**Robotic lawn mower for rough grass**

**Who needs it and why**
- Operators of solar parks and orchards. Grass shades the panels and crowds the trees, and crews with hand mowers are slow between the rows.
- They run the machines themselves, and their own fitters repair them on site.
- 1,500 machines a year.

**What it must do**
- Keep 2,500 m² mown without attendance, day and night.
- Cut a swath of at least 250 mm.
- Cutting height set by hand without tools, from 35 mm or lower to 60 mm or higher.
- Climb slopes of 18°.
- Mow for 1 hour between charges.

**Size and mass**
- At most 600 mm wide, 950 mm long and 400 mm high, to pass between posts and under panels.
- At most 22 kg, so that one person can lift it into a van.

**Surroundings and knocks**
- Wet grass, dust, sun, stones and fallen branches. Protection to IP24.
- It will run into trunks and posts: 350 N, level, on the nose, without damage.

**Safety**
- EN 50636-2-107.
- It notices when it touches something and when it is lifted.
- Knives stop within 2 s of a lift or of the stop control, which anyone standing beside the machine can find and press.

**What it must fit**
- The site's buried boundary wire.
- The existing charging station. Its arm is 20 mm high and centred 220 mm above the ground, with a contact on each side, 42 mm over both. The station's guides centre the machine within 1.5 mm. It supplies 29.4 V at 3.7 A.

**Upkeep**
- Knives, wheels, motors, battery and boards can each be replaced alone, with ordinary hand tools.

## Design

The slope decides the drive, so I start there. My sum of the pieces comes to about 19.5 kg, so I size with that. At 18°, with a tenth of the weight as rolling drag, the machine needs 19.5 × 9.81 × (0.309 + 0.095) = 77 N. On wheels of 125 mm radius that is 9.7 N m. A 36 mm planetary gearmotor gives 4 N m rated and 9 peak. Two of them would each have to give 4.8, above their rating; three give 3.2 each. So every wheel is driven, and all the weight helps the grip.

**Three wheels, one of them steered**

Four wheels steered by skidding would tear wet turf, and one would hang in the air on rough ground. Three always stand. The rear pair has a track of 444 mm. The front wheel, 500 mm ahead, steers 90° each way, so the machine can turn about the middle of its rear axle. The cutter lies between, 292 mm behind the steering axis: 150 for the knives, 125 for the wheel and 17 between them in plan, of which the deck takes up 14 at its lowest setting.

The gearmotors turn at 34 rpm, which is 1.6 km/h. With a 300 mm swath that covers 480 m² an hour. The 10 Ah pack runs for 2.1 hours at a mean of 120 W and takes about 3.2 to charge at 3.7 A with its taper, so there are some 9 hours of mowing in a day: 4,400 m², or 1.8 times the plot. Driving at random then leaves e^-1.8, 17%, uncut after one day and 3% after two. That is enough to do without mapping.

**The fork is what a trunk tries to bend**

A one-sided fork lets the front wheel come off like the rear ones, and the three wheels and their drives are alike. The wheel stays centred under the stem, so its driving force doesn't steer it. If the wheel takes 350 N at axle height while turned 90°, the 4 x 64 mm crown bends under 350 × 135 = 47 N m, which is 277 MPa. S235 would yield; S355 holds. The 17 mm stem runs in two 6203 bearings with centres 18 mm apart. At the lower one it bends under 350 × 146 = 51 N m, which is 106 MPa of its 235. The lower one takes 350 × 164 / 18 = 3.2 kN of its static 4.75. A 350 N knock lower than about 45 mm would exceed that, and with the wheel turned the crown would yield to one lower than 87. So the crown must become thicker and the bearings must move further apart before release. That makes a taller head, and the steering motor already stands on top under a low bonnet, but 40 mm of the height allowed are still free.

A worm gearmotor of 3.5 N m drives the stem through a cross pin. With half the weight on the front wheel, scrubbing on grass takes about 96 N × 0.8 × 25 mm = 1.9 N m. The motor's shaft floats in the stem, so the bearings alone locate the fork. A separate pair of gears, 23 to 37 teeth, turns only the angle sensor; 90° of steering becomes 56° there.

**Knives for rough grass**

Razor blades suit lawns, not stalks, and a rigid bar passes every stone on to the motor. I use a disc with two swinging knives, tips at 150 mm, driven directly at 3,000 rpm by 90 W. Each weighs about 0.05 kg with its centre near 0.11 m, so it pulls with 0.05 × 0.11 × 314² = 540 N on a 16 mm shoulder. They are 42CrMo4, hardened, with both edges ground, since the motor runs both ways. The deck's skirts end 5 mm below the knives and close the sides and rear. The front stays open for grass.

The height has to change without tilting the deck. A vertical slide would collect grass, so the deck hangs on 75 mm links in a parallelogram. They trail downward, from 10° at the top setting to 45° at the bottom. The rear pivots are 25 mm higher than the front ones over 170 mm, which adds 8°, so the links never come closer than 18° to their dead point. Both front links are one bent piece, to stop the deck rolling. An M10 knob bolt moves the deck from 30 to 70 mm, in 27 turns.

**A shell that feels**

The shell stands on four coil springs and floats 8 mm level and 10 mm up. A Hall sensor under a magnet at each end should drop out at a push of 6 or a rise of 4. Separate bumper switches would feel only the front. At the end of the float a steel pin meets a guide on the steering bracket, and the knock goes into steel, then the frame. The bumper lies 158 mm below that contact; the couple of 55 N m goes into the spring pairs, 508 mm apart, as 109 N a pair.

The red stop bar lies in the hatch on top. Its magnet holds a reed switch shut in the drive relay's coil circuit, so pressing the bar, opening the hatch or pulling the plug cuts the drives without software.

**Keeping the electronics dry**

One moulded tub holds boards and battery. A welded tub would have seams to seal all round. The lid squeezes a 5 mm cord into a 3.8 mm groove, 24%, under 24 screws. Ten panel connectors, each on an O-ring, take the cables through, and a membrane vent lets it breathe. Leads to the lid have loops, so that it lifts 150 mm with them plugged in. The front motor's cable hangs in a bow for the full steering angle. Small board plugs with unlike pins differ in series or number of ways, so a fitter can't swap them.

Two boundary sensors sit ahead of the front axle, 196 mm apart, and a third under the lid's tail.

**Making 1,500 a year**

The shapes with many bosses are injection moulded: tub and lid in PP-GF30, shell and hatch in ASA for the sun, wheels in PA6-GF30. Most of their walls and cores have 0.6° to 1° of draft. Brackets, links and fork are laser cut and bent, so they need no tools of their own. Of the sheet metal, only the knife disc and the cup over the cutter motor's shaft go through a press tool. Stem, boss and spring seats are turned. Motors, battery, bearings, seals and switches are bought.

The rear drives go into the tub first. The steering head, built complete with its fork, bolts on with four M6. Battery, boards and lid follow, then the deck on its pins, the adjuster and rear wheels, and last the shell. To take the shell off, a fitter unplugs one harness through the hatch and removes four clips from below. A wheel comes off with one M6 bolt. The knife disc drops with three, and a hole in it takes a bar to hold it.

**Check against the brief**

The model doesn't yet have three things called for below: the cutter brake, the guard bars and a slipping clutch for the steering. Nor does it have the stronger fork head.

- Size: met, 515 x 845 x 360 mm of the 600 x 950 x 400 allowed.
- Mass: to be weighed. About 19.5 kg is estimated; the brake, the guard bars, the clutch and the stronger fork head must stay within the 2.5 that are left.
- Swath and height: met, 300 mm for 250, and 30 to 70 mm for 35 to 60.
- 2,500 m²: met on paper; to be tested among trees.
- 18° slope: torque 3.2 of 4 N m, or 3.6 at the full 22 kg; the rolling drag in it is a guess and must be measured in rough grass. Grip on wet grass and sideways tipping are to be tested. There is no wheel brake, so creeping with the power off must be tested too.
- One hour: met on paper. In steady heavy work cutter and wheels draw their full rated 7.7 A, steering 0.6, the electronics 0.3, and holding open the brake called for below about 0.4: 9.0 A in all. A 5 Ah pack would give out after 33 minutes. The 10 Ah pack, with three rows of seven cells, lasts 67, and still an hour when ageing has taken a tenth. It weighs about 1.1 kg.
- IP24: to be tested.
- 350 N on the nose: to be tested, above all on the plastic shell. If the front wheel takes it at axle height, fork, stem and bearings hold, but a low branch can overload them until crown and bearings are changed as above. The 2 mm steering bracket round the bearing housing must be tested too. All three gearboxes carry their wheels directly, and their side load must be confirmed. The worm has no slipping clutch, so a sideways blow on the front rim is a weak spot: 350 N there twists the stem with 350 × 0.125 = 44 N m, against the motor's peak of 7. A clutch that slips below that peak must go between motor and stem.
- Touch and lift: to be tested.
- Knives within 2 s: missed by my estimate. I estimate 165 J in the rotor and under 2 left after 2 s of braking, but 2 J is still 330 rpm. Stopping in just 2 s takes 165 J / 314 rad = 0.53 N m, so the cutter motor needs a spring-applied brake of about 1 N m, which grips at a stop or a lift; room for it has to be found, since at the top setting only 8 mm are left between the motor and the tub. The stop bar itself is red, 90 mm long and on top of the machine: met.
- EN 50636-2-107: missed at the deck's open front; the rest is to be tested. A hand or a child's foot could reach the knives there, so it needs guard bars. Their spacing and their place must be worked out and tested: at the lowest setting only 3 mm are left in plan between the knives and the front wheel, and the bars may flatten tall stalks.
- Boundary wire: to be tested on site.
- Station: met on paper; docking is to be tested. The contacts stand 38 mm apart, so the 42 mm arm springs each by 2 mm, and their lead-in takes 2 mm of offset. At 1.5 mm off centre the far one is still sprung by 0.5; at 40.8 apart it would stand 0.9 clear. The near one then gives 3.5 mm. Its fingers lean in from a wider foot, so the arm touches them only near their tips, and at 0.4 mm thick they bend under about 460 MPa, which spring-hard phosphor bronze holds, as it yields at about 550.
- Upkeep: met for knives, wheels, drives, battery and boards, though the battery, the two main boards and the rear drives' plugs lie under the shell and 24 screws. The steering bearings, which aren't on the brief's list, need a hook spanner for their slotted nut.

design.py (build123d, millimetres) builds the pieces and their assembly, and ends with product, the parts list, where each made piece names the folder of its shop programs. Its other words: bodies: what moves as one, the first standing still; joins: how the copies of a body hold; joints: a tree, each at 0 in the pose drawn; stops: copies that meet at the end of a range; loops: pins that close a linkage; couples: gears, screws, belts and cables; rolls: how it runs on the floor; springs: their two ends; cables: drawn only; order: each copy with the way it comes from, and how far; show: about six seconds of the product at work; along: threaded on before the wire is fixed; yearly: how many are made in a year; spec: the ratings, loads, sizes and flows of such a product; drives: what moves each axis; tools: tool points with their payload. Part 1 of 4:

FILE: design.py
"""Three-wheel-drive robotic mower. The nose points to -y, the mower's left is +x, the rear axle lies at y = 0."""
import math
from functools import cache

from build123d import *


# Axes
WHEEL_R = 125  # over the lugs; also the axle's height
WHEEL_W = 50
TRACK = 444
WHEELBASE = 500
CUTTER_Y = -208
CUT_R = 150
CUT_HEIGHT = 50  # as drawn
CUT_TRAVEL = 20  # each way: 30 to 70
STEER_RANGE = 90  # each way
DRAFT, CORE_DRAFT = 1, 0.6

# Shell: a lines plan of the left half. Each row is a rib from the hem to the centre line:
# hem (x, y), height of the shoulder, then valley, side crease, cheek, upper crease, ridge foot, ridge edge, centre
SHELL_RIBS = [
    ((0, -719), 166, (0, -694, 172), (0, -682, 183), (0, -676, 192), (0, -672, 201), (0, -668, 210), (0, -665, 218), (0, -662, 226)),
    ((70, -714), 166, (62, -688, 172), (58, -678, 184), (55, -672, 196), (50, -666, 208), (39, -660, 224), (26, -661, 238), (0, -660, 246)),
    ((152, -672), 166, (139, -654, 172), (128, -647, 185), (106, -642, 209), (77, -644, 239), (46, -632, 263), (37, -658, 276), (0, -654, 283)),
    ((223, -595), 166, (208, -589, 172), (198, -585, 186), (155, -587, 233), (100, -608, 297), (44, -602, 318), (22, -608, 337), (0, -606, 342)),
    ((252, -505), 166, (241, -503, 177), (234, -503, 195), (182, -506, 259), (105, -515, 333), (44, -518, 344), (14, -520, 357), (0, -520, 359)),
    ((255, -410), 108, (239, -410, 138), (236, -410, 208), (184, -412, 281), (103, -415, 346), (50, -415, 353), (13, -415, 361), (0, -415, 361)),
    ((257, -300), 120, (234, -305, 148), (230, -305, 232), (179, -305, 293), (104, -305, 344), (58, -305, 352), (21, -305, 356), (0, -305, 356)),
    ((258, -200), 166, (228, -215, 190), (220, -215, 264), (174, -210, 304), (109, -205, 338), (61, -205, 344), (20, -205, 347), (0, -205, 347)),
    ((258, -120), 248, (220, -135, 260), (203, -135, 292), (166, -125, 310), (117, -115, 328), (59, -115, 333), (20, -115, 335), (0, -115, 335)),
    ((258, -30), 304, (210, -35, 307), (183, -35, 307), (152, -35, 311), (120, -30, 317), (59, -30, 321), (20, -30, 323), (0, -30, 323)),
    ((258, 55), 302, (210, 55, 305), (182, 55, 304), (150, 55, 305), (120, 55, 306), (60, 55, 309), (20, 55, 310), (0, 55, 310)),
    ((258, 118), 252, (210, 118, 264), (182, 118, 267), (150, 118, 270), (120, 118, 272), (60, 118, 275), (20, 118, 276), (0, 118, 276)),
    ((254, 125), 212, (210, 125, 228), (182, 125, 232), (150, 125, 235), (120, 125, 237), (60, 125, 240), (20, 125, 241), (0, 125, 241)),
]
SHELL_BLENDS = (0, 15, 20, 9, 0, 3.5, 0, 10, 0)  # how softly each line is rounded
SHELL_WALL = 3.5
HEM_Z = 60  # where the ribs start, below the trimmed rim
SHELL_LEAN = math.tan(math.radians(DRAFT))
BROW = ((-647, 246), (-643, 295))  # the flat that carries the eyes
NOSE_RIM_Z, SKIRT_Z, TAIL_RIM_Z = 114, 79, 190
SHELL_RIM = [(-760, NOSE_RIM_Z), (-520, NOSE_RIM_Z), (-447, 106, 4), (-418, SKIRT_Z, 8), (-187, SKIRT_Z, 5)]
ARCH = [(-92, 216), (5, 259), (121, TAIL_RIM_Z)]
MOUTH = [(53, 188, 7), (57, 228, 4), (42, 245, 3)]  # half of the charging opening
MOUTH_BACK_Y = -643
EYE_X, EYE_Z, EYE_D = 18.5, 264, 26
COLLAR_W, COLLAR_H = 31, 3  # the raised pad round the right eye
POCKET_W = 176
POCKET = [(-450, 370), (-346, 334), (-122, 320), (-80, 338)]  # ramp, floor and back of the hatch recess
BUMPER_Z, BUMPER_H, BUMPER_T, BUMPER_RIBS, BUMPER_END_Y = 116, 42, 5, 8, -516

# Hatch and stop button, on the plane of the recess floor
HATCH_W, HATCH_L, HATCH_WALL, HATCH_GAP = 168, 210, 2.5, 0.2
HATCH_CROWN = [(-5, 9, 20), (86, 12, 21), (HATCH_L + 5, 9, 15)]  # along, height at the sides, height in the middle
HATCH_SLOPE = math.degrees(math.atan2(POCKET[2][1] - POCKET[1][1], POCKET[2][0] - POCKET[1][0]))
HATCH_AT = Pos(0, *POCKET[1]) * Rot(HATCH_SLOPE, 0, 0) * Pos(0, 10, 0)
HATCH_OPEN = 66
HINGE_Y, HINGE_Z, HINGE_D, HINGE_HOLE = 12, -4, 6, 6.3
HINGE_LUG_X = (29.5, 57.5)
HINGE_BOSS_Z, HINGE_T = 311, 3
HINGE_BOSSES = [(38, -378), (-38, -378), (0, -349)]
BUTTON_Y, BUTTON_W, BUTTON_L, BUTTON_TRAVEL = 180, 90, 30, 8
BUTTON_SEAT_Z, BUTTON_TOP_Z, BUTTON_FLANGE = 5, 18.5, 2.5
RETAINER_SCREWS = [(58, BUTTON_Y), (-58, BUTTON_Y)]
BUTTON_POST_X, BUTTON_POST_D, BUTTON_POST_Z, SLEEVE_RELIEF = 28, 13.6, -19, 0.6
BUTTON_POSTS = [(side * BUTTON_POST_X, 0) for side in (1, -1)]
MAGNET_D, MAGNET_H = 6, 3  # in the button and under the shell
BUTTON_TAB, BUTTON_MAGNET_Y, BUTTON_MAGNET_Z = (6.5, 9), 17.7, -19.8  # from the button's seat
RETAINER_L, RETAINER_T, RETAINER_Z, BUTTON_SPRING_Z = 130, 2.5, -8, -12

# Shell mounts
MOUNTS = [(148, -420, 282), (-148, -420, 282), (110, 88, 266), (-110, 88, 266)]  # x, y, underside of the shell's boss
WELL_Z, WELL_D = 200, 36
MOUNT_D, MOUNT_SPRING_D, MOUNT_WIRE = 10, 21.5, 3
SEAT_D, SEAT_BORE, SEAT_FLOOR, SEAT_H, SEAT_SCREW_Z = 30, 22, 2, 9, 5.5
CUP_SCREW_L, CUP_BITE = 5, 0.8  # how far the screw's point enters between the spring's first two coils
MOUNT_GUIDE_Z = 178
SHELL_LIFT, SHELL_BUMP = 10, 8
SET_PIN_Y, SET_PIN_D, SET_PIN_L = -368, 10, 25
SONAR_BOSSES, SONAR_EAR_Z = [(44, -603), (-44, -603)], 290
SONAR_BODY = (13, 20)  # behind the brow: its back stays 4 clear of the frame at a full bump
SHELL_CLIPS = [(-62, -530, 316), (-106, -320, 322), (-106, -200, 316)]  # x, y, underside of the shell's boss

# Magnetic switches
SWITCH_L, SWITCH_BODY_X, SWITCH_T, SWITCH_SCREWS = 23, 7, 3, [(0, 7), (0, -7)]
# The stop reed rides on the shell, as the button does, and is shut only while the button's magnet stands before it:
# 5.5 mT at rest, 1.9 with the button down, less with the hatch open or the magnet lost
REED_Y, REED_Z = -129, 310.5
# A Hall sensor stands centred under a magnet at each end of the shell: 45 mT and more at rest,
# under 20 once the shell is pushed 6 any level way or rises 4. Lifting the nose gives 8, the tail 7, a side 5
FRONT_MAGNET_Y, REAR_MAGNET_Y, MAGNET_GAP = -328, -55, 3
MAGNET_BOSSES = [(25, REAR_MAGNET_Y), (-25, REAR_MAGNET_Y)]

# Wheel, on its own axis: z = 0 is the inner face
TREAD_R, RIM_R, WHEEL_WALL = 118, 99, 3.2
LUGS, LUG_ROOT, LUG_TIP = 24, 6, 2.5
SPOKES, SPOKE_W = 6, 18
SPOKE_FACE = [(0, 43), (58, 50), (RIM_R + 2, 45)]  # radius and height of the curved outer face
SPOKE_EDGE = [(22, 16), (RIM_R, 39)]  # the spokes' inner edge
HUB_RECESS_D, HUB_SEAT_Z = 23, 33
AXLE_D, CROSS_PIN_D, CROSS_PIN_L, CROSS_PIN_Z = 10, 4, 30, 4.5
COVER_Z, COVER_T, COVER_R, COVER_SCREW_R = 15, 0.6, 112, 44
WHEEL_TURN = 360 / LUGS / 2  # spokes stand between two lugs

# Wheel drive, on the axle: z = 0 is the back of the gearmotor's flange
GEARMOTOR_D, GEARMOTOR_L, FLANGE_D, FLANGE_T, FLANGE_PCD = 36, 78, 64, 4, 53
WHEEL_OFFSET = 17  # to the wheel's inner face
FLANGE_SCREWS = 4
SEAL_D, SEAL_W, SEAL_Z, COVER_RING_D = 25, 7, 7, 30
CASE_PCD, CASE_L = 86, 88
PAD_X = TRACK / 2 - WHEEL_W / 2 - WHEEL_OFFSET
STAY_X = WHEEL_W / 2 + WHEEL_OFFSET

# Frame and lid
TUB_W, TUB_FRONT, TUB_REAR, TUB_R = 340, -235, 58, 20
RIM_Z, FLOOR_Z, SUMP_Z, SUMP_Y, FRAME_WALL = 238, 178, 90, -38, 3.5
RIM_W, RIM_T, GASKET_D, GASKET_LINE, GROOVE_W, GROOVE_DEPTH = 8.5, 7, 5, 2.5, 6.4, 3.8
LID_SCREW_OUT = 12
LID_SCREWS = [*((side * (TUB_W / 2 + LID_SCREW_OUT), y) for side in (1, -1) for y in (*range(-213, -37, 35), 38)),
              *((70 * k, y) for y in (TUB_FRONT - LID_SCREW_OUT, TUB_REAR + LID_SCREW_OUT) for k in range(-2, 3))]
SHELF = [(TUB_W / 2 + RIM_W, -200), (TUB_W / 2 + RIM_W, -450, 28), (122, -450, 24), (92, -378, 20)]  # half of the nose
SHELF_RIB_Z, BOSS_Z = 190, 196
LID_WALL, PAN_Z, CONSOLE_Z, CONSOLE = 3, 256, 292, (160, 192, 14, (0, -126))
MAGNET_PLATE_Z = CONSOLE_Z + 2 * SWITCH_T + MAGNET_GAP + MAGNET_H + 2
PILOT_4, PILOT_3 = 2.9, 2.1  # for the tapping screws
SCREW_POINT = 0.2  # the flat on a set screw's cone point, as a part of its diameter

# Steering
STEER_Y = -WHEELBASE
FORK_T, FORK_W, FORK_TOP_Z, FORK_LOW_Z = 4, 64, 260, 170
FORK_BOLTS = [(18, 60), (-18, 60), (0, 92)]  # from the axle
SQUARE_HOLE = 8.4  # for the neck of an M8 carriage bolt
STEM_D, STEM_TOP_Z, STEM_WASHER_T, STEM_NUT_T = 17, 305, 2, 5
BEARING_D, BEARING_W, BEARING_Z = 40, 12, (265, 283)  # two 6203, 18 apart: a 350 N knock on the wheel gives 3.2 kN of their 4.75
SHEET = 2
BRACKET_Z, BRACKET_X, BRACKET_Y, FOOT_Y, TAB_Y = 270, 72, (-570, -283), -375, -610
BRACKET_BOLTS = [(side * 86, y) for side in (1, -1) for y in (-363, -297)]
SIDE_CLIP, CLIP_T, CLIP_REACH = (-485, 258), 1, 14
HOUSING_D, HOUSING_PCD = 48, 60
MODULE, STEER_TEETH, SENSOR_TEETH, GEAR_T = 2, 23, 37, 3
GEAR_Z = BEARING_Z[1] + BEARING_W + STEM_WASHER_T
SENSOR_X = MODULE * (STEER_TEETH + SENSOR_TEETH) / 2
STEM_FLAT, DRIVE_PIN_D, DRIVE_PIN_L, DRIVE_PIN_Z = 7, 3, 14, 302
STAY_Z, STAY_LEGS = 308, (-43, 50)
STAY_BOLTS = [(x, y) for x in (-32, 50) for y in (STAY_LEGS[0] - 13, STAY_LEGS[1] + 13)]  # from the steering axis
WORM_SCREWS = [(side * 15, y) for side in (1, -1) for y in (-13, 35)]
ANGLE_SCREWS = [(SENSOR_X, 19), (SENSOR_X, -19)]
GUIDE_Z, GUIDE_BOLTS = 296, [(40, SET_PIN_Y), (-40, SET_PIN_Y)]

# Cutter and its height
DECK_Z, DECK_R, DECK_SKIRT, DECK_T = CUT_HEIGHT + 38, 159, 43, 1.5  # the skirts end 5 below the knives
DECK_TOP = DECK_Z + DECK_T
CUTTER_PCD, CUTTER_SHAFT_D, BOSS_PCD, BOSS_SCREW_BITE = 94, 12, 41, 3.5
DISC_R, DISC_Z, DISC_DISH, DISC_T = 90, CUT_HEIGHT + 16, 11, 2
KNIFE_PIVOT_R, KNIFE_L, KNIFE_W, KNIFE_T, KNIFE_BEVEL, KNIFE_SHOULDER = 77, 88, 38, 2.5, 25, 16
LINK_L, LINK_X, LINK_T, LINK_W, PIN_D, PIN_HOLE = 75, 97, 3, 22, 8, 8.3
# The links trail downward and the rear pair hangs higher, so the parallelogram is clear of its dead point at every height
LINK_SLOPE = 26  # as drawn
FRONT_PIVOT, REAR_PIVOT = (-335, 140), (-165, 165)  # y and z in the frame
LINK_WAY = Vector(0, 1, 0).rotate(Axis.X, -LINK_SLOPE)
FRONT_EYE, REAR_EYE = ((y + LINK_L * LINK_WAY.Y, z + LINK_L * LINK_WAY.Z) for y, z in (FRONT_PIVOT, REAR_PIVOT))  # on the deck
LINK_WEB_W, LINK_WEB_Z = 32, 20
LUG_RIB_X, INNER_RIB_X, LONG_PIN_L = 103, 93, 224
KNOB_Y, KNOB_PITCH, HEIGHT_PLATE_Z, HEIGHT_LEG_X = -286, 1.5, 306, 30
HEIGHT_PIN_Y, HEIGHT_PIN_Z, HEIGHT_NUT_Z, HEIGHT_LINK_X = -269, 270, 253, 23.8
HEIGHT_SCREWS = [(side * 43, y) for side in (1, -1) for y in (-295, -266)]

# Electrics but for the contacts
BOARD_T = 1.6
MAIN_AT, MAIN_SIZE = (-10, -125), (200, 130)
MAIN_HOLES = [(x, y) for x in (-94, 0, 94) for y in (-59, 59)]
SHUTDOWN_AT, SHUTDOWN_SIZE = (128, -125), (64, 130)
SHUTDOWN_HOLES = [(x, y) for x in (-26, 26) for y in (-59, 59)]
LOOP_SIZE, LOOP_HOLES = (48, 26), [(19, 0), (-19, 0)]
FRONT_LOOP_X, FRONT_LOOP_Y, REAR_LOOP_Y, REAR_LOOP_Z = 98, -537, 19.5, 243  # two boundary sensors ahead of the front axle, and one under the lid's tail
HOLDER_BOLTS = [(10, -11), (-10, -11)]  # along the steering bracket's side, and from its top
POD_DEPTH, POD_WALL, POD_RIM, POD_BOARD_Z, POD_SCREWS = 23, 2, 5, -15.5, [(33.5, 0), (-33.5, 0)]
BATTERY, BATTERY_Y, SPONGE_L, SPONGE_R, SPONGE_T, SPONGE_SQUEEZE = (135, 61, 75), 9, 90, 3, 10, 3
BATTERY_Z = SUMP_Z + FRAME_WALL + SPONGE_T - SPONGE_SQUEEZE
STRAP_SCREWS, STRAP_T = [(35, -49), (-35, -49)], 1.5
STRAP_Z = BATTERY_Z + BATTERY[2] + SPONGE_T - SPONGE_SQUEEZE
LID_PORTS = {"front motor": (138, -180), "charge": (105, -180), "steering": (-138, -180), "angle": (-105, -180),
             "left loop": (121.5, -145), "right loop": (-121.5, -145), "front shell": (-92, -115), "rear shell": (110, 20)}
PORT_IN, PORT_OUT, PORT_REACH, PORT_HEX = 8, 24, 28, 18
PORT_RING, PANEL_RING = (12, 1.5), (16, 1)  # bore and cord of the O-ring under each flange on the tub
FLOOR_PORT, VENT_AT = (-62, -212), (-120, 20)
POWER_AT, CONNECT_AT, SERVICE_AT, SHELL_PORT = ((x, -198) for x in (54, 18, -18, -54))  # in a row under the hatch
SWITCH_TRAVEL = 1.5
HOOD_X, HOOD_Z, HOOD_L, HOOD_WALL = 31, (204, 239), 31, 2.5
HOOD_SCREWS = [(x, 252) for x in (-19, -7, 7, 19)]
CONTACT_X, CONTACT_Z, CONTACT_T, CONTACT_SCREW_X, CONTACT_SLEEVE_D, LUG_T = 19.3, 220, 0.4, 12, 5, 0.6  # the throats stand 38 apart, for an arm of 42
# Board sockets: ways, x, y and turn on their board
MAIN_PLUGS = {"left motor": (8, 62, 56, 0), "right motor": (8, -55, 56, 0), "front motor": (8, 62, -56, 180), "cutter": (8, -48, -56, 180),
              "supply": (6, 92, 22, 90), "steering": (2, -92, -40, 90)}
SHUTDOWN_PLUGS = {"battery": (4, 6, 57, 0), "drives": (6, -25, 22, 90), "charge": (2, 10, -57, 0)}
# Small plugs: JST series and ways. Each pin-out has its own, so that leads with unlike pins can't be swapped
SIGNAL_PLUGS = {"Power plug": ("XH", 2), "Hall plug": ("XH", 3), "Signal plug": ("XH", 4), "Link plug": ("XH", 5),
                "Reed plug": ("XA", 2), "Connect plug": ("XA", 3), "Sonar plug": ("XA", 4), "Service plug": ("XA", 5)}
SIGNAL_W = {"XH": 5.8, "XA": 6.4}
# Their sockets: plug, x, y and turn on their board
MAIN_SIGNALS = {"angle": ("Signal plug", -93, -22, 90), "sonar": ("Sonar plug", -93, -6, 90), "right loop": ("Signal plug", -93, 10, 90), "service": ("Service plug", -93, 27.25, 90),
                "rear loop": ("Signal plug", -20, 58, 0), "rear shell": ("Hall plug", 20.75, 58, 0), "front shell": ("Hall plug", 12.75, -58, 0), "connect": ("Connect plug", 29.75, -58, 0),
                "left loop": ("Signal plug", 93, -34, 90), "link": ("Link plug", 93, -6.75, 90)}
SHUTDOWN_SIGNALS = {"power": ("Power plug", -8, -57, 0), "link": ("Link plug", -26, -20, 90), "stop": ("Reed plug", -26, -40, 90)}
LOOP_SIGNAL = ("Signal plug", 0, 7, 0)
POWER_PITCH, POWER_H, POWER_PIN_HOLE, SIGNAL_PITCH, SIGNAL_H = 3.96, 16, 1.7, 2.5, 10
FUSE_AT, FUSE_PINS = (SHUTDOWN_PLUGS["battery"][1] + POWER_PITCH + 1.7, 47.5), [(x, y) for x in (0, -3.4) for y in (0, -9.92)]


BASE = (Align.CENTER, Align.CENTER, Align.MIN)
SIDES = (1, -1)


def outline(points):
    """A face through corners (u, v) or (u, v, radius)."""
    if sum(a[0] * b[1] - a[1] * b[0] for a, b in zip(points, [*points[1:], points[0]])) < 0:
        points = points[::-1]
    face = Face(Wire.make_polygon([p[:2] for p in points]))
    for u, v, *radius in points:
        if radius:
            face = face.fillet_2d(radius[0], [face.vertices().sort_by_distance((u, v, 0))[0]])
    return face


def mirrored(half):
    """The corners of a symmetric outline from those of its +u half."""
    return [*half, *((-u, *rest) for u, *rest in reversed(half) if u)]


def strip(points, thickness, radius):
    """Section of bent sheet: it lies left of the line through the points, with this inner radius at each bend."""
    line = [Vector(p) for p in points]
    ways = [(b - a).normalized() for a, b in zip(line, line[1:])]
    near, far = [], []
    for p, a, b in zip(line, ways[:1] + ways, ways + ways[-1:]):
        q = p + Vector(0, 0, 1).cross(a + b) * (thickness / (1 + a.dot(b)))
        turn = a.cross(b).Z
        radii = ((radius + thickness,), (radius,)) if turn > 0 else ((radius,), (radius + thickness,)) if turn < 0 else ((), ())
        near.append((p.X, p.Y, *radii[0]))
        far.append((q.X, q.Y, *radii[1]))
    return outline(near + far[::-1])


def slab(face, start, end, plane=Plane.XY, taper=0, mode=Mode.ADD):
    """Extrudes a face from one level of a plane to another; a taper narrows it on the way."""
    return extrude(plane.offset(start) * face, abs(end - start), dir=plane.z_dir * math.copysign(1, end - start), taper=taper, mode=mode)


def turned(points, mode=Mode.ADD):
    """Revolves a section of (radius, z) corners about z."""
    return revolve(Plane.XZ * outline(points), Axis.Z, mode=mode)


def post(spots, diameter, start, end, plane=Plane.XY, taper=0, mode=Mode.ADD):
    """Round bosses or holes at the spots of a plane, from one level to another; the diameter holds at the end."""
    radius, length = diameter / 2, abs(end - start)
    way = plane.z_dir * math.copysign(1, start - end)
    seats = [Plane(plane.from_local_coords((u, v, end)), z_dir=way) for u, v in spots]
    foot = radius + length * math.tan(math.radians(taper))
    return add([Solid.make_cone(radius, foot, length, seat) if taper else Solid.make_cylinder(radius, length, seat) for seat in seats], mode=mode)


def holes(spots, diameter, start, end, plane=Plane.XY, taper=0):
    return post(spots, diameter, start, end, plane, taper, Mode.SUBTRACT)


def cored(spots, diameter, mouth, floor):
    """Moulded holes that widen toward their mouth."""
    return holes(spots, diameter, mouth, floor, taper=CORE_DRAFT)


def ring_of(count, circle, start=0):
    """Spots evenly spaced on a pitch circle."""
    return [(circle / 2 * math.cos(a), circle / 2 * math.sin(a)) for a in (math.radians(start + 360 * k / count) for k in range(count))]


def pad(width, length, radius=0, at=(0, 0)):
    """A rectangular face with rounded corners."""
    corner = (radius,) if radius else ()
    return outline([(at[0] + u * width / 2, at[1] + v * length / 2, *corner) for u, v in ((1, 1), (-1, 1), (-1, -1), (1, -1))])


def slot(a, b, width):
    """A face with round ends about two centres."""
    a, b = Vector(a), Vector(b)
    along = (b - a).normalized() * (width / 2)
    across = Vector(-along.Y, along.X)
    return Face(Wire([Edge.make_line(a - across, b - across), Edge.make_three_point_arc(b - across, b + along, b + across),
                      Edge.make_line(b + across, a + across), Edge.make_three_point_arc(a + across, a - along, a - across)]))


FRONT = Plane((0, 0, 0), x_dir=(1, 0, 0), z_dir=(0, -1, 0))  # (x, z), levels count toward the nose
SIDE = Plane.YZ  # (y, z), levels count along x
ORIGIN = [(0, 0)]


# ---------------------------------------------------------------- Shell

def rib_corners(k):
    """Control polygon of one rib of the lines plan, with each crease rounded by its blend."""
    hems = [Vector(*rib[0], HEM_Z) for rib in SHELL_RIBS]
    if k >= len(hems) - 3:
        along = Vector(0, 1, 0)
    else:
        along = (hems[k + 1] - (hems[k - 1] if k else Vector(-hems[1].X, hems[1].Y, HEM_Z))).normalized()
    rise = SHELL_RIBS[k][1] - HEM_Z
    lines = [hems[k], hems[k] + Vector(-along.Y * SHELL_LEAN, along.X * SHELL_LEAN, 1) * rise, *map(Vector, SHELL_RIBS[k][2:])]
    corners = lines[:1]
    for before, p, after, blend in zip(lines, lines[1:], lines[2:], SHELL_BLENDS[1:]):
        a, b = before - p, after - p
        corners += [p + a * (blend / (a.length + 2.5 * blend)), p, p + b * (blend / (b.length + 2.5 * blend))] if blend else [p]
    level = lines[-1] + Vector(lines[-2].X / 3, 0, 0) if k else (lines[-1] + lines[-2]) / 2
    return [*corners, level, lines[-1]]


@cache
def faired_ribs(between=3):
    """The ribs, with more between them on cubic B-splines along each line."""
    ribs = [rib_corners(k) for k in range(len(SHELL_RIBS))]
    before = [Vector(-p.X, p.Y, p.Z) for p in ribs[1][:-1]] + [ribs[0][-1] * 2 - ribs[1][-1]]
    ribs = [before, *ribs, [b * 2 - a for a, b in zip(*ribs[-2:])]]
    out = []
    for i in range((len(SHELL_RIBS) - 1) * between + 1):
        k = min(i // between, len(SHELL_RIBS) - 2)
        t = i / between - k
        weights = ((1 - t) ** 3, 3 * t ** 3 - 6 * t * t + 4, -3 * t ** 3 + 3 * t * t + 3 * t + 1, t ** 3)
        out.append([sum((p * (w / 6) for p, w in zip(line, weights)), Vector()) for line in zip(*ribs[k:k + 4])])
    return out


def skin_normal(i, j):
    """Outward step of one millimetre of wall at a corner of the faired ribs."""
    ribs = faired_ribs()
    rib = ribs[i]
    along = (ribs[min(i + 1, len(ribs) - 1)][j] - ribs[i - 1][j]) if i else Vector(1, 0, 0)
    a, b = (along.cross(rib[n + 1] - rib[n]).normalized() for n in (max(j - 1, 0), min(j, len(rib) - 2)))
    return (a + b) / (1 + a.dot(b)) ** 0.75 / 2 ** 0.25


def shell_skin(wall):
    """The solid inside the shell's skin, or inside its wall."""
    ribs = [[p - skin_normal(i, j) * wall for j, p in enumerate(rib)] for i, rib in enumerate(faired_ribs())]
    tail_y = SHELL_RIBS[-1][0][1] - wall
    for rib in ribs:
        rib[0].Z, rib[-1].X = HEM_Z, 0
        for p in rib:  # the tail is a drafted plane
            p.Y += (tail_y - SHELL_LEAN * (p.Z - HEM_Z) - p.Y) if rib is ribs[-1] else -(wall / 3 + 3) * max(p.Y - 80, 0) / 45
    for p in ribs[0]:
        p.X = 0
    knots = [0, 0, 0, *range(len(ribs[0]) - 2), *[len(ribs[0]) - 3] * 3]
    left = Shell.make_loft([Wire([Edge.make_bspline(rib, knots, 3)]) for rib in ribs]).face()
    right = left.mirror(Plane.YZ)
    hems = [f.edges().sort_by(Axis.Z)[0] for f in (left, right)]
    tails = [f.edges().sort_by(Axis.Y)[-1] for f in (left, right)]
    corner = ribs[-1][0]
    across = Edge.make_line(corner, (-corner.X, corner.Y, corner.Z))
    return Solid(Shell([left, right, Face(Wire([*hems, across])), Face(Wire([*tails, across]))])).fix()


def shell_body(wall):
    """The skin with the brow and the hatch recess taken off."""
    (y0, z0), (y1, z1) = BROW
    with BuildPart() as recess:
        slab(outline([*((y, z - wall * 1.03) for y, z in POCKET), (POCKET[-1][0], 400), (POCKET[0][0], 400)]), -150, 150, SIDE)
        slab(outline(mirrored([(POCKET_W / 2 - 4 + wall, 300), (POCKET_W / 2 + 8 + wall, 400)])), 0, 500, FRONT, mode=Mode.INTERSECT)
    with BuildPart() as body:
        add(shell_skin(wall))
        add(recess.part, mode=Mode.SUBTRACT)
        slab(outline([(y0 + wall - (y1 - y0) / 5, z0 - (z1 - z0) / 5), (y1 + wall + y1 - y0, 2 * z1 - z0), (-700, 2 * z1 - z0), (-700, z0 - (z1 - z0) / 5)]), -46, 46, SIDE, mode=Mode.SUBTRACT)
    return body.part


@cache
def shell_outside():
    (y0, z0), (y1, z1) = BROW
    brow = Plane((-EYE_X, y0 + (y1 - y0) * (EYE_Z - z0) / (z1 - z0), EYE_Z), x_dir=(1, 0, 0), z_dir=(0, z0 - z1, y1 - y0))
    with BuildPart() as outside:
        add(shell_body(0))
        slab(outline(mirrored([(COLLAR_W / 2 + 1, z0 - EYE_Z - 4), (COLLAR_W / 2, COLLAR_W / 2, COLLAR_W / 2 - 0.5)])), -SHELL_WALL / 2, COLLAR_H, brow)
    return outside.part


SHELL_INSERTS = [*MOUNTS, *((x, y, HINGE_BOSS_Z) for x, y in HINGE_BOSSES)]


def switch_screws(y):
    """The screws of a magnetic switch whose body lies across the centre line, with its flange behind it."""
    return [(x, y + SWITCH_BODY_X) for _, x in SWITCH_SCREWS]


@cache
def shell_hollow():
    """All that is taken out from below: the room, the rim with its wheel arches, and the opening under the hatch."""
    with BuildPart() as lip:
        slab(outline(mirrored([(MOUTH[0][0] + 2.5, MOUTH[0][1] - SHELL_WALL), (MOUTH[1][0] + 3.5, MOUTH[2][1] + 6)])), 630, 700, FRONT)
        slab(outline([(MOUTH_BACK_Y - 1.5, 180), (MOUTH_BACK_Y + 0.5, 260), (-700, 260), (-700, 180)]), -70, 70, SIDE, mode=Mode.INTERSECT)
    with BuildPart() as hollow:
        add(shell_body(SHELL_WALL))
        add(lip.part, mode=Mode.SUBTRACT)
        with BuildPart(mode=Mode.SUBTRACT):  # bosses, cored up to the wall
            for x, y, z in SHELL_INSERTS:
                post([(x, y)], 12.6, z + 40, z, taper=CORE_DRAFT)
                holes([(x, y)], 7, z, z + 10.5)  # for a brass insert
                cored([(x, y)], 6, z, z + 40)
            for spots, z, pilot in ((SONAR_BOSSES, SONAR_EAR_Z, PILOT_3), (MAGNET_BOSSES, MAGNET_PLATE_Z, PILOT_3), *(([(x, y)], z, PILOT_4) for x, y, z in SHELL_CLIPS)):
                post(spots, pilot + 4.6, z + 36, z, taper=CORE_DRAFT)
                cored(spots, pilot - 0.45, z, z + 36)
            post(switch_screws(REED_Y), PILOT_3 + 4.4, REED_Z + 8, REED_Z, taper=CORE_DRAFT)
        post(switch_screws(REED_Y), PILOT_3, REED_Z - 1, REED_Z + 7.2, taper=CORE_DRAFT)
        with BuildSketch(SIDE) as rim:
            with BuildLine():
                Polyline((SHELL_RIM[0][0], 20), *(p[:2] for p in SHELL_RIM), ARCH[0])
                ThreePointArc(*ARCH)
                Polyline(ARCH[-1], (160, TAIL_RIM_Z), (160, 20), (SHELL_RIM[0][0], 20))
            make_face()
            for y, z, radius in SHELL_RIM[2:]:
                fillet(rim.vertices().sort_by_distance((y, z, 0))[0], radius)
        extrude(amount=300, both=True)
        slab(outline(mirrored([(HATCH_W / 2 + 1.5, -4.6, 2), (HATCH_W / 2 + 1.5, 24, 2), (HATCH_W / 2 - 12, 24, 4), (HATCH_W / 2 - 12, HATCH_L - 5, 8)])), -8, 2, Plane(HATCH_AT), taper=5)
    return hollow.part


def shell_openings():
    """The charging mouth and the holes for the two eyes, seen from the front."""
    with BuildPart() as openings:
        slab(outline(mirrored(MOUTH)), -MOUTH_BACK_Y - 3, -MOUTH_BACK_Y + 100, FRONT, taper=-CORE_DRAFT)
        post([(side * EYE_X, EYE_Z) for side in SIDES], EYE_D + 0.5, -MOUTH_BACK_Y + 100, -MOUTH_BACK_Y - 6, FRONT, CORE_DRAFT)
    return openings.part


def make_shell():
    with BuildPart() as shell:
        add(shell_outside())
        add(shell_hollow(), mode=Mode.SUBTRACT)
        add(shell_openings(), mode=Mode.SUBTRACT)
    return shell.part


def bumper_line(distance, z):
    """Points round the nose at one height, so far from the skin."""
    left = []
    for i, rib in enumerate(faired_ribs()[:14]):
        up, out = (rib[1] - rib[0]) / (rib[1].Z - HEM_Z), skin_normal(i, 0)
        left.append(rib[0] + up * (z - HEM_Z) + Vector(out.X, out.Y, 0) * distance)
    return [Vector(-p.X, p.Y, p.Z) for p in left[:0:-1]] + left


def bumper_band(section):
    """A section of (distance from the skin, z) corners, led round the nose."""
    return Solid.make_loft([Wire.make_polygon(corners) for corners in zip(*(bumper_line(*corner) for corner in section))])


def make_bumper():
    """Ribbed rubber band; moulded to the nose's curve instead of extruded straight."""
    pitch, back = BUMPER_H / BUMPER_RIBS, 0.15
    ribs = [p for k in range(BUMPER_RIBS) for z in [BUMPER_Z + k * pitch] for p in ((BUMPER_T - 1.8, z), (BUMPER_T, z + 1.4), (BUMPER_T, z + pitch - 1.4))]
    with BuildPart() as bumper:
        add(bumper_band([(back, BUMPER_Z), *ribs, (BUMPER_T - 1.8, BUMPER_Z + BUMPER_H), (back, BUMPER_Z + BUMPER_H)]))
        split(bisect_by=Plane.XZ.offset(-BUMPER_END_Y))
    return bumper.part


def hatch_form(wall):
    """The crowned lid with its bevelled front and the crease across it, or the room under it."""
    sections = []
    for y, edge, crown in HATCH_CROWN:
        a, b, c = Vector(-90, y, edge - 1 - wall), Vector(0, y, crown - wall), Vector(90, y, edge - 1 - wall)
        sections.append(Wire([Edge.make_three_point_arc(a, b, c), *Wire.make_polygon([c, (90, y, -20), (-90, y, -20), a], close=False).edges()]))
    with BuildPart() as form:
        add(Solid.make_loft(sections, ruled=True))
        slab(pad(HATCH_W - 2 * wall, HATCH_L - 2 * wall, 5 - wall, (0, HATCH_L / 2)), HATCH_GAP - wall / 5, 30, taper=3, mode=Mode.INTERSECT)
        slab(outline([(-10, -7 - 1.4 * wall), (40, 43 - 1.4 * wall), (-10, 43)]), -100, 100, SIDE, mode=Mode.SUBTRACT)
    return form.part


def hatch_room():
    """The room under the hatch, less the hinge lugs, the button's collar and the retainer's bosses."""
    with BuildPart() as room:
        add(hatch_form(HATCH_WALL))
        slab(pad(HATCH_W + 40, HATCH_L + 40, at=(0, HATCH_L / 2)), -25, HATCH_GAP)
        for x in (side * x for x in HINGE_LUG_X for side in SIDES):
            with BuildPart(mode=Mode.SUBTRACT):
                slab(outline([(HINGE_Y - 7, 30), (HINGE_Y - 6, HINGE_Z - 6, 5.5), (HINGE_Y + 5, HINGE_Z - 6, 5.5), (HINGE_Y + 24, 30)]), x - 3, x + 3, SIDE)
                slab(outline([(x - 1.3, -11), (x + 1.3, -11), (x + 1.8, 31), (x - 1.8, 31)]), 0, -60, FRONT, mode=Mode.INTERSECT)
        slab(pad(BUTTON_W + 6.5, BUTTON_L + 6.5, 6, (0, BUTTON_Y)), 30, BUTTON_SEAT_Z, taper=DRAFT, mode=Mode.SUBTRACT)
        holes(RETAINER_SCREWS, 8, 30, RETAINER_Z, taper=DRAFT)
        post(RETAINER_SCREWS, PILOT_4 - 0.2, RETAINER_Z - 1, 11, taper=CORE_DRAFT)
        slab(pad(BUTTON_W + 0.9, BUTTON_L + 0.9, 3.4, (0, BUTTON_Y)), 0, 30, taper=CORE_DRAFT)
    return room.part


def make_hatch():
    with BuildPart() as hatch:
        add(hatch_form(0))
        slab(pad(2 * HINGE_LUG_X[1] + 12, HATCH_L - 8, at=(0, HATCH_L / 2)), -12, HATCH_GAP + 0.5)
        add(hatch_room(), mode=Mode.SUBTRACT)
        holes([(HINGE_Y, HINGE_Z)], HINGE_HOLE, -70, 70, SIDE)
    return hatch.part


def make_stop_button():
    """A hollow red bar with a flange under the hatch's collar, a peg for its spring, two guide posts, and a tab that holds its magnet on edge."""
    height = BUTTON_TOP_Z - BUTTON_SEAT_Z
    with BuildPart() as button:
        slab(pad(BUTTON_W, BUTTON_L, 3), 0, height, taper=CORE_DRAFT)
        fillet(button.edges().group_by(Axis.Z)[-1], 1.5)
        slab(pad(BUTTON_W + 2 * BUTTON_FLANGE, BUTTON_L + 2 * BUTTON_FLANGE, 4), -2, 0)
        slab(pad(BUTTON_W - 4, BUTTON_L - 4, 1.5), -2, height - 2, taper=CORE_DRAFT, mode=Mode.SUBTRACT)
        post(ORIGIN, 8, height - 2, height - 8, taper=DRAFT)
        holes(ORIGIN, 4.6, height - 8, height - 2, taper=DRAFT)
        post(BUTTON_POSTS, BUTTON_POST_D, height - 2, BUTTON_POST_Z, taper=CORE_DRAFT)
        holes(BUTTON_POSTS, BUTTON_POST_D - 3.2, BUTTON_POST_Z, height - 2, taper=CORE_DRAFT)
        tip, floor = BUTTON_MAGNET_Z - MAGNET_D / 2 - 0.2, BUTTON_MAGNET_Z + MAGNET_D / 2
        slab(pad(*BUTTON_TAB, 1, (0, BUTTON_MAGNET_Y)), 0, tip, taper=CORE_DRAFT)
        slab(pad(MAGNET_H + 0.15, MAGNET_D + 0.15, at=(0, BUTTON_MAGNET_Y)), tip, floor, taper=CORE_DRAFT, mode=Mode.SUBTRACT)
        slab(pad(MAGNET_H - 0.4, MAGNET_D - 1, at=(0, BUTTON_MAGNET_Y)), floor + 1.5, 0, taper=-CORE_DRAFT, mode=Mode.SUBTRACT)
    return button.part


def make_button_retainer():
    """Plate under the stop button, with the rim that ends its stroke, the well for its spring, the sleeves that guide its posts and a notch for its tab."""
    stop, under, bottom = BUTTON_SEAT_Z - 2 - BUTTON_TRAVEL, RETAINER_Z - RETAINER_T, BUTTON_SPRING_Z - 2
    with BuildPart() as retainer:
        slab(pad(RETAINER_L, 40, 6), under, RETAINER_Z)
        slab(pad(BUTTON_W + 4, BUTTON_L + 4, 4), RETAINER_Z, stop, taper=DRAFT)
        slab(pad(BUTTON_W, BUTTON_L, 2), stop, RETAINER_Z, taper=DRAFT, mode=Mode.SUBTRACT)
        post(ORIGIN, 16, under, bottom, taper=DRAFT)
        holes(ORIGIN, 11.8, RETAINER_Z, BUTTON_SPRING_Z, taper=DRAFT)
        for side in SIDES:  # the sleeves are relieved outward, so that only the post under the finger bears and the bar can't wedge
            ends = (side * BUTTON_POST_X, 0), (side * (BUTTON_POST_X + SLEEVE_RELIEF), 0)
            slab(slot(*ends, BUTTON_POST_D + 4.9), under, bottom, taper=DRAFT)
            slab(slot(*ends, BUTTON_POST_D + 0.8), RETAINER_Z, bottom, taper=CORE_DRAFT, mode=Mode.SUBTRACT)
        slab(pad(BUTTON_TAB[0] + 1.2, BUTTON_TAB[1] + 1.2, 1, (0, BUTTON_MAGNET_Y)), under, stop, mode=Mode.SUBTRACT)
        holes([(x, 0) for x, _ in RETAINER_SCREWS], 4.3, under, RETAINER_Z)
    return retainer.part


HINGE_AT = (HATCH_AT * Pos(0, HINGE_Y, HINGE_Z)).position
HINGE_EAR_X = HINGE_LUG_X[1] - 2
HINGE_SPRING_X, HINGE_COIL_R, HINGE_COIL_L, HINGE_WIRE = 41, 4.2, 12, 1.2


def make_hinge_bracket():
    """Carries both hatch pins, the set pin and the front magnet, and spreads a knock over three bosses; the origin lies under the pins' axis."""
    rise, t = HINGE_AT.Z - HINGE_BOSS_Z, HINGE_T
    with BuildPart() as bracket:
        slab(strip([(-HINGE_EAR_X, rise + 7), (-HINGE_EAR_X, -t), (HINGE_EAR_X, -t), (HINGE_EAR_X, rise + 7)], t, t), -6.5, 6.5, FRONT)
        slab(outline([(-6.5, -t), (6.5, -t), (6.5, rise + 6.5, 6), (-6.5, rise + 6.5, 6)]), -60, 60, SIDE, mode=Mode.INTERSECT)
        slab(pad(2 * HINGE_EAR_X - 16, 73, 4, (0, -26.5)), -t, 0)
        holes([(0, rise)], HINGE_HOLE, -60, 60, SIDE)
        holes([(x, y - HINGE_AT.Y) for x, y in HINGE_BOSSES], 6.6, -t, 0)
        holes([(0, SET_PIN_Y - HINGE_AT.Y)], 8.2, -t, 0)
        holes([(side * HINGE_SPRING_X, HINGE_COIL_R) for side in SIDES], 3, -t, 0)
    return bracket.part


HINGE_TIPS = ((0, HINGE_COIL_R, HINGE_BOSS_Z - HINGE_AT.Z - 4), (0, -6.6, 7.8))  # in the bracket, under the hatch


def make_hatch_spring():
    with BuildPart() as spring:
        post(ORIGIN, 2 * HINGE_COIL_R + HINGE_WIRE, -HINGE_COIL_L / 2, HINGE_COIL_L / 2, SIDE)
        for root, tip in zip((Vector(0, HINGE_COIL_R, 0), Vector(0, 1.8, 3.7)), map(Vector, HINGE_TIPS)):
            add(Solid.make_cylinder(HINGE_WIRE / 2 - 0.02, (tip - root).length, Plane(root, z_dir=tip - root)))
        holes(ORIGIN, 2 * HINGE_COIL_R - HINGE_WIRE, -HINGE_COIL_L / 2, HINGE_COIL_L / 2, SIDE)
    return spring.part


def make_magnet_plate():
    """Holds the rear magnet under the shell."""
    with BuildPart() as plate:
        slab(pad(2 * MAGNET_BOSSES[0][0] + 14, 22, 6), -SHEET, 0)
        holes([(x, 0) for x, _ in MAGNET_BOSSES], 3.4, -SHEET, 0)
    return plate.part


MOUNT_CLIP_Z = MOUNT_GUIDE_Z - SHELL_LIFT - 3  # under the washer that ends the lift
MOUNT_END, MOUNT_BOLT_HOLE = MOUNT_CLIP_Z - 4 - WELL_Z, 6.4
SEAT = [(SEAT_D / 2, 0), (SEAT_D / 2, SEAT_H - 0.5), (SEAT_D / 2 - 0.5, SEAT_H)]
MOUNT_SHANK = [(MOUNT_D / 2 - 1, MOUNT_END), (MOUNT_D / 2, MOUNT_END + 1), (MOUNT_D / 2, 0)]
MOUNT_GROOVE = (MOUNT_CLIP_Z - WELL_Z - 0.05, 1.05, 8)  # from, width, diameter: DIN 6799


def spring_cup():
    """The bore for a shell spring's end, and the hole for the pointed set screw that wedges its end coil down on the floor."""
    holes(ORIGIN, SEAT_BORE, SEAT_FLOOR, SEAT_H)
    holes([(0, SEAT_SCREW_Z)], 4, 0, SEAT_D, SIDE)  # M4


def make_spring_shaft():
    """Slides up in the frame when the shell is lifted."""
    groove, width, root = MOUNT_GROOVE
    with BuildPart() as shaft:
        turned([(0, MOUNT_END), *MOUNT_SHANK, *SEAT, (0, SEAT_H)])
        turned([(root / 2, groove), (MOUNT_D, groove), (MOUNT_D, groove + width), (root / 2, groove + width)], Mode.SUBTRACT)
        spring_cup()
    return shaft.part


def make_spring_seat():
    """Upper end of a shell spring."""
    with BuildPart() as seat:
        turned([(0, 0), *SEAT, (0, SEAT_H)])
        holes(ORIGIN, MOUNT_BOLT_HOLE, 0, SEAT_H)
        spring_cup()
    return seat.part


SET_PIN = [(3.5, -2.5), (4, -2), (4, 0), (10, 0), (10, 3), (SET_PIN_D / 2, 3), (SET_PIN_D / 2, SET_PIN_L - 1), (SET_PIN_D / 2 - 1, SET_PIN_L)]


def make_set_pin():
    """Welded under the hinge bracket; it ends the shell's float and passes a knock on to the frame."""
    with BuildPart() as pin:
        turned([(0, SET_PIN[0][1]), *SET_PIN, (0, SET_PIN_L)])
    return pin.part


def coil(outer, wire, length):
    with BuildPart() as spring:
        post(ORIGIN, outer, 0, length)
        holes(ORIGIN, outer - 2 * wire, 0, length)
    return spring.part


FRONT_SPRING_L, REAR_SPRING_L = (MOUNTS[k][2] - WELL_Z - 2 * SEAT_FLOOR for k in (0, 2))
BUTTON_SPRING = (11.2, 0.9, BUTTON_TOP_Z - 2 - BUTTON_SPRING_Z)
HEIGHT_SPRING = (16, 1.1, HEIGHT_PLATE_Z - SHEET - 12.1 - HEIGHT_NUT_Z - LINK_T)


def shell_spring(length):
    r, inset = MOUNT_SPRING_D / 2, SEAT_SCREW_Z - SEAT_FLOOR
    with BuildPart() as spring:
        add(coil(MOUNT_SPRING_D, MOUNT_WIRE, length))
        holes([(0, inset), (0, length - inset)], SCREW_POINT * 4, -r - 1, CUP_BITE - r, SIDE, 45)
    return spring.part


def make_front_shell_spring():
    return shell_spring(FRONT_SPRING_L)


def make_rear_shell_spring():
    return shell_spring(REAR_SPRING_L)


def make_button_spring():
    return coil(*BUTTON_SPRING)


def make_height_spring():
    return coil(*HEIGHT_SPRING)


# ---------------------------------------------------------------- Wheels

def spoke_star(wall):
    """Six spokes under their curved face, or the channels inside them."""
    with BuildPart() as dome:
        with BuildSketch(Plane.XZ):
            with BuildLine():
                face = [(r, z - wall) for r, z in SPOKE_FACE]
                ThreePointArc(*face)
                Polyline(face[-1], (face[-1][0], 0), (0, 0), face[0])
            make_face()
        revolve(axis=Axis.Z)
    with BuildPart() as star:
        with BuildSketch() as plan:
            with PolarLocations(0, SPOKES // 2, angular_range=180):
                Rectangle(2 * TREAD_R, SPOKE_W + 4 - 2 * wall)
            fillet([v for v in plan.vertices() if math.hypot(v.X, v.Y) < RIM_R], 5 + wall)
        extrude(amount=WHEEL_W + 2, taper=2.5)
        add(dome.part, mode=Mode.INTERSECT)
    return star.part


def under_spokes():
    """Section of what lies behind the spokes' inner edge."""
    return [(0, -1), (TREAD_R - 10, -1), (TREAD_R - 10, SPOKE_EDGE[1][1]), *SPOKE_EDGE[::-1], (0, SPOKE_EDGE[0][1])]


def make_wheel():
    lean = math.tan(math.radians(CORE_DRAFT)) * WHEEL_W
    inner = TREAD_R - WHEEL_WALL
    with BuildPart() as wheel:
        add(spoke_star(0))
        add(spoke_star(2.6), mode=Mode.SUBTRACT)
        turned(under_spokes(), Mode.SUBTRACT)
        turned([(TREAD_R, 0), (TREAD_R - lean, WHEEL_W, 3), (RIM_R + 0.3, WHEEL_W, 1.5), SPOKE_EDGE[1], (RIM_R + 2.7, SPOKE_EDGE[1][1]),
                (RIM_R + 3, WHEEL_W - 3), (inner - lean, WHEEL_W - 3), (inner, 0)])
        sections = [Wire.make_polygon([(TREAD_R - 1.5, -root / 2, z), (r, -tip / 2, z), (r, tip / 2, z), (TREAD_R - 1.5, root / 2, z)])
                    for z, r, root, tip in ((0, WHEEL_R, LUG_ROOT, LUG_TIP), (WHEEL_W - 4, WHEEL_R - lean, LUG_ROOT - 1, LUG_TIP - 1))]
        with PolarLocations(0, LUGS, WHEEL_TURN):
            add(Solid.make_loft(sections, ruled=True))
        # Hub with the slot for the cross pin
        post(ORIGIN, HUB_RECESS_D + 5, HUB_SEAT_Z - 3, SPOKE_FACE[0][1] + 0.5, taper=-DRAFT)
        post(ORIGIN, AXLE_D + 6.5, HUB_SEAT_Z - 3, 0, taper=CORE_DRAFT)
        slab(pad(CROSS_PIN_L + 6.4, CROSS_PIN_D + 6.4, 3), SPOKE_FACE[0][1] + 1.5, 0, taper=CORE_DRAFT)
        slab(pad(CROSS_PIN_L + 1, CROSS_PIN_D + 0.2, 0.6), 0, CROSS_PIN_Z + CROSS_PIN_D / 2, mode=Mode.SUBTRACT)
        for side in SIDES:
            slab(slot((side * 9.2, 0), (side * 13.4, 0), CROSS_PIN_D - 0.1), CROSS_PIN_Z, HUB_SEAT_Z - 3, taper=CORE_DRAFT, mode=Mode.SUBTRACT)
        holes(ORIGIN, AXLE_D + 0.2, 0, HUB_SEAT_Z)
        holes(ORIGIN, HUB_RECESS_D, WHEEL_W, HUB_SEAT_Z, taper=3)
        # Bosses for the wheel cover
        post(ring_of(3, 2 * COVER_SCREW_R), 8.2, 47.5, COVER_Z, taper=CORE_DRAFT)
        cored(ring_of(3, 2 * COVER_SCREW_R), PILOT_4 - 0.2, COVER_Z, 45)
    return wheel.part


def make_wheel_cover():
    """Disc behind the spokes that keeps grass out."""
    with BuildPart() as cover:
        post(ORIGIN, 2 * COVER_R, 0, COVER_T)
        holes(ORIGIN, 48, 0, COVER_T)
        holes(ring_of(3, 2 * COVER_SCREW_R), 4.5, 0, COVER_T)
    return cover.part


FLANGE_HOLES = ring_of(FLANGE_SCREWS, FLANGE_PCD, 45)
CASE_SCREWS = ring_of(4, CASE_PCD, 45)


def ring_groove(bore, z=0):
    """Groove for a face O-ring of 2 mm cord, squeezed by a quarter."""
    turned([(bore / 2 - 0.3, z), (bore / 2 + 2.3, z), (bore / 2 + 2.3, z + 1.5), (bore / 2 - 0.3, z + 1.5)], Mode.SUBTRACT)

def make_shaft_cover():
    """Holds the oil seal and the O-ring behind it, and laps the wheel's hub against wrapping grass; the notch lets the cross pin in and water out."""
    top = WHEEL_OFFSET + COVER_Z - 0.5
    with BuildPart() as cover:
        post(ORIGIN, FLANGE_D, FLANGE_T, SEAL_Z)
        post(ORIGIN, 44, SEAL_Z, top, taper=CORE_DRAFT)
        holes(ORIGIN, 39.6, top, SEAL_Z, taper=CORE_DRAFT)
        post(ORIGIN, SEAL_D + 5, SEAL_Z, SEAL_Z + SEAL_W + 0.8, taper=DRAFT)
        turned([(0, FLANGE_T), (8, FLANGE_T), (8, SEAL_Z), (SEAL_D / 2, SEAL_Z), (SEAL_D / 2, SEAL_Z + SEAL_W), (SEAL_D / 2 + 0.5, SEAL_Z + SEAL_W + 0.8), (0, SEAL_Z + SEAL_W + 0.8)], Mode.SUBTRACT)
        slab(outline(mirrored([(5.5, WHEEL_OFFSET + 1.5), (6.5, top + 1)])), 17, 25, SIDE, mode=Mode.SUBTRACT)
        holes(FLANGE_HOLES, 4.5, FLANGE_T, SEAL_Z)
        ring_groove(COVER_RING_D, FLANGE_T)
    return cover.part


CASE_RING_D = 70


def motor_case_section(wall):
    return [(0, -1), (34 - wall, -1), (33.7 - wall, 14 - wall, 2), (25 - wall, 17 - wall, 2), (23.8 - wall, CASE_L - FORK_T - wall, 5 - wall), (0, CASE_L - FORK_T - wall)]


def make_motor_case():
    """Cup over the front gearmotor, sealed against the stay by an O-ring."""
    with BuildPart() as case:
        turned(motor_case_section(0))
        slab(pad(100, 100), -2, 0, mode=Mode.SUBTRACT)
        post(ORIGIN, 78.6, 0, 4, taper=DRAFT)
        post(CASE_SCREWS, 9.6, 0, 13, taper=DRAFT)
        turned(motor_case_section(2), Mode.SUBTRACT)
        ring_groove(CASE_RING_D)
        cored(CASE_SCREWS, PILOT_4, 0, 13)
        holes(ORIGIN, 10, 20, CASE_L)
    return case.part


# ---------------------------------------------------------------- Frame and lid

def tub_plan(grow):
    return pad(TUB_W + 2 * grow, TUB_REAR - TUB_FRONT + 2 * grow, TUB_R + grow, (0, (TUB_FRONT + TUB_REAR) / 2))


def tub_body(wall):
    """The tub with its sump behind the cutter, or the room in it."""
    with BuildPart() as tub:
        slab(tub_plan(-wall), RIM_Z, SUMP_Z + wall, taper=DRAFT)
        slab(outline([(-300, FLOOR_Z + wall), (SUMP_Y - 1.6 + wall, FLOOR_Z + wall, 3 + wall), (SUMP_Y + wall, SUMP_Z - 1), (-300, SUMP_Z - 1)]), -200, 200, SIDE, mode=Mode.SUBTRACT)
    return tub.part


def fin(profile, level, plane, tip=2.6, hanging=True):
    """A rib of this (u, z) profile at one level of an upright plane, drafted toward its free edge."""
    low, high = min(p[1] for p in profile), max(p[1] for p in profile)
    root = tip + 2 * (high - low) * math.tan(math.radians(CORE_DRAFT))
    below, above = (tip, root) if hanging else (root, tip)
    across = Plane(plane.z_dir * level, x_dir=plane.z_dir, z_dir=plane.z_dir.cross(Vector(0, 0, 1)))
    with BuildPart() as rib:
        slab(outline(profile), level - root, level + root, plane)
        slab(outline(mirrored([(below / 2, low), (above / 2, high)])), -600, 600, across, mode=Mode.INTERSECT)
    return rib.part


def shifted(spots, at):
    return [(x + at[0], y + at[1]) for x, y in spots]


LARGE_BOSSES = [*shifted(MAIN_HOLES, MAIN_AT), *STRAP_SCREWS]
SMALL_BOSSES = shifted(SHUTDOWN_HOLES, SHUTDOWN_AT)
AXLE = [(0, WHEEL_R)]
PAD_SCREWS = shifted(FLANGE_HOLES, AXLE[0])
WELLS = [(x, y) for x, y, _ in MOUNTS]


def shelf_plan(inset):
    (x0, y0), (x1, y1, r1), (x2, y2, r2), (x3, y3, r3) = SHELF
    return outline(mirrored([(x0 - inset, y0), (x1 - inset, y1 + inset, r1 - inset), (x2 + inset * 0.66, y2 + inset, r2 - inset), (x3 + inset * 0.66, y3 + inset, r3 + inset)]))


def motor_bores():
    with BuildPart() as bores:
        for side in SIDES:
            post(AXLE, GEARMOTOR_D + 0.4, side * PAD_X, side * (TUB_W / 2 - 10), SIDE, CORE_DRAFT)
    return bores.part


def frame_moulding():
    under, floor, sump = RIM_Z - FRAME_WALL, FLOOR_Z + FRAME_WALL, SUMP_Z + FRAME_WALL
    (front_y, front_z), (rear_y, rear_z) = FRONT_PIVOT, REAR_PIVOT
    lug, fork = front_z - 11, rear_z - 11
    with BuildPart() as frame:
        add(tub_body(0))
        slab(tub_plan(RIM_W), RIM_Z, RIM_Z - RIM_T, taper=DRAFT)
        post(LID_SCREWS, 9, RIM_Z, RIM_Z - 18, taper=DRAFT)
        # Ribbed shelf for the steering, the height adjuster and the front links
        slab(shelf_plan(0), RIM_Z, under)
        add(shelf_skirt())
        for side in SIDES:
            add(fin([(front_y - 37, under), (front_y - 36, SHELF_RIB_Z), (front_y - 11, lug, 10), (front_y + 11, lug, 10), (front_y + 40, SHELF_RIB_Z - 8),
                     (TUB_FRONT + 2, SHELF_RIB_Z - 8), (TUB_FRONT + 2, under)], side * LUG_RIB_X, SIDE))
            add(fin([(-376, under), (-376, SHELF_RIB_Z + 2), (TUB_FRONT + 2, SHELF_RIB_Z + 2), (TUB_FRONT + 2, under)], side * 58, SIDE))
            add(fin([(side * LUG_RIB_X, under), (side * LUG_RIB_X, front_z + 14), (side * 150, SHELF_RIB_Z + 2), (side * (SHELF[0][0] - 2.5), SHELF_RIB_Z + 2), (side * (SHELF[0][0] - 2.5), under)], -front_y, FRONT))
            for x in (LUG_RIB_X, INNER_RIB_X):  # forks for the rear links
                add(fin([(rear_y - 28, FLOOR_Z + 1), (rear_y - 11, fork, 10), (rear_y + 11, fork, 10), (rear_y + 28, FLOOR_Z + 1)], side * x, SIDE, 3))
        add(fin([(-LUG_RIB_X, under), (-LUG_RIB_X, SHELF_RIB_Z + 4), (LUG_RIB_X, SHELF_RIB_Z + 4), (LUG_RIB_X, under)], 309, FRONT))
        post(BRACKET_BOLTS, 15, under, RIM_Z - 4.5)
        post(HEIGHT_SCREWS, 8.5, under, RIM_Z - 17, taper=DRAFT)
        # Wells for the shell's springs
        for x, y in WELLS[2:]:
            slab(pad(WELL_D + 10, 30, at=(x, y - 10)), RIM_Z, under)
            add(fin([(TUB_REAR - 2, under), (TUB_REAR - 2, MOUNT_GUIDE_Z - 20), (y - 7, MOUNT_GUIDE_Z + 6), (y - 7, under)], x, SIDE))
        post(WELLS, WELL_D + 6, RIM_Z, WELL_Z - FRAME_WALL, taper=DRAFT)
        post(WELLS, MOUNT_D + 6.4, WELL_Z - 1, MOUNT_GUIDE_Z, taper=DRAFT)
        holes(WELLS, WELL_D, RIM_Z, WELL_Z, taper=DRAFT)
        cored(WELLS, MOUNT_D + 0.3, MOUNT_GUIDE_Z, WELL_Z)
        holes(shifted(WELLS, (15.5, 0)), 4, WELL_Z - FRAME_WALL, WELL_Z)  # drains
        # Pads for the rear gearmotors
        for side in SIDES:
            wall, face = side * (TUB_W / 2 - 4), side * PAD_X
            post(AXLE, FLANGE_D, wall, face, SIDE, DRAFT)
            holes(AXLE, FLANGE_D - 5.4, face, side * (TUB_W / 2 - 1.2), SIDE, DRAFT)
            post(AXLE, GEARMOTOR_D + 8.6, wall, face, SIDE, DRAFT)
            post(PAD_SCREWS, 9.6, wall, face, SIDE, DRAFT)
            holes(PAD_SCREWS, 5, face, face - side * 11, SIDE)  # for brass inserts
        add(tub_body(FRAME_WALL), mode=Mode.SUBTRACT)
        add(motor_bores(), mode=Mode.SUBTRACT)
        # Inside: bosses for the boards, and the battery's cradle
        post(LARGE_BOSSES, 8.5, floor, BOSS_Z, taper=DRAFT)
        cored(LARGE_BOSSES, PILOT_4, BOSS_Z, floor)
        post(SMALL_BOSSES, 6.5, floor, BOSS_Z, taper=DRAFT)
        cored(SMALL_BOSSES, PILOT_3, BOSS_Z, floor)
        for side in SIDES:
            add(fin([(SUMP_Y + 1.5, sump), (TUB_REAR - 4, sump), (TUB_REAR - 4, 150), (SUMP_Y + 1.5, 150)], side * (BATTERY[0] / 2 + 2), SIDE, 2, False))
            slab(pad(2, BATTERY[1], at=(side * (SPONGE_L / 2 + 1.2), BATTERY_Y)), sump, sump + 5, taper=DRAFT)
            for wall, way in ((SUMP_Y + 1.5, -1), (TUB_REAR - 4, 1)):
                edge = BATTERY_Y + way * (BATTERY[1] / 2 + 0.3)
                add(fin([(wall, sump), (edge, sump), (edge + way * 0.6, 145), (edge + way * 5, 150), (wall, 150)], side * 40, SIDE, 2, False))
        slab(tub_plan(GROOVE_W) - tub_plan(0), RIM_Z, RIM_Z - GROOVE_DEPTH, taper=DRAFT, mode=Mode.SUBTRACT)
        cored(LID_SCREWS, PILOT_4, RIM_Z, RIM_Z - 15.5)
        cored(HEIGHT_SCREWS, PILOT_4, RIM_Z, RIM_Z - 17)
        holes(BRACKET_BOLTS, 7.9, RIM_Z, RIM_Z - 4.5)
        holes([FLOOR_PORT], 12.2, FLOOR_Z, floor)
        slab(pad(2 * HEIGHT_LEG_X - 4.4, 48, 2, (0, KNOB_Y + 8)), under, RIM_Z, taper=-DRAFT, mode=Mode.SUBTRACT)
    return frame.part


def make_main_frame():
    with BuildPart() as frame:
        add(frame_moulding())
        holes([FRONT_PIVOT, REAR_PIVOT], PIN_HOLE, -110, 110, SIDE)
    return frame.part
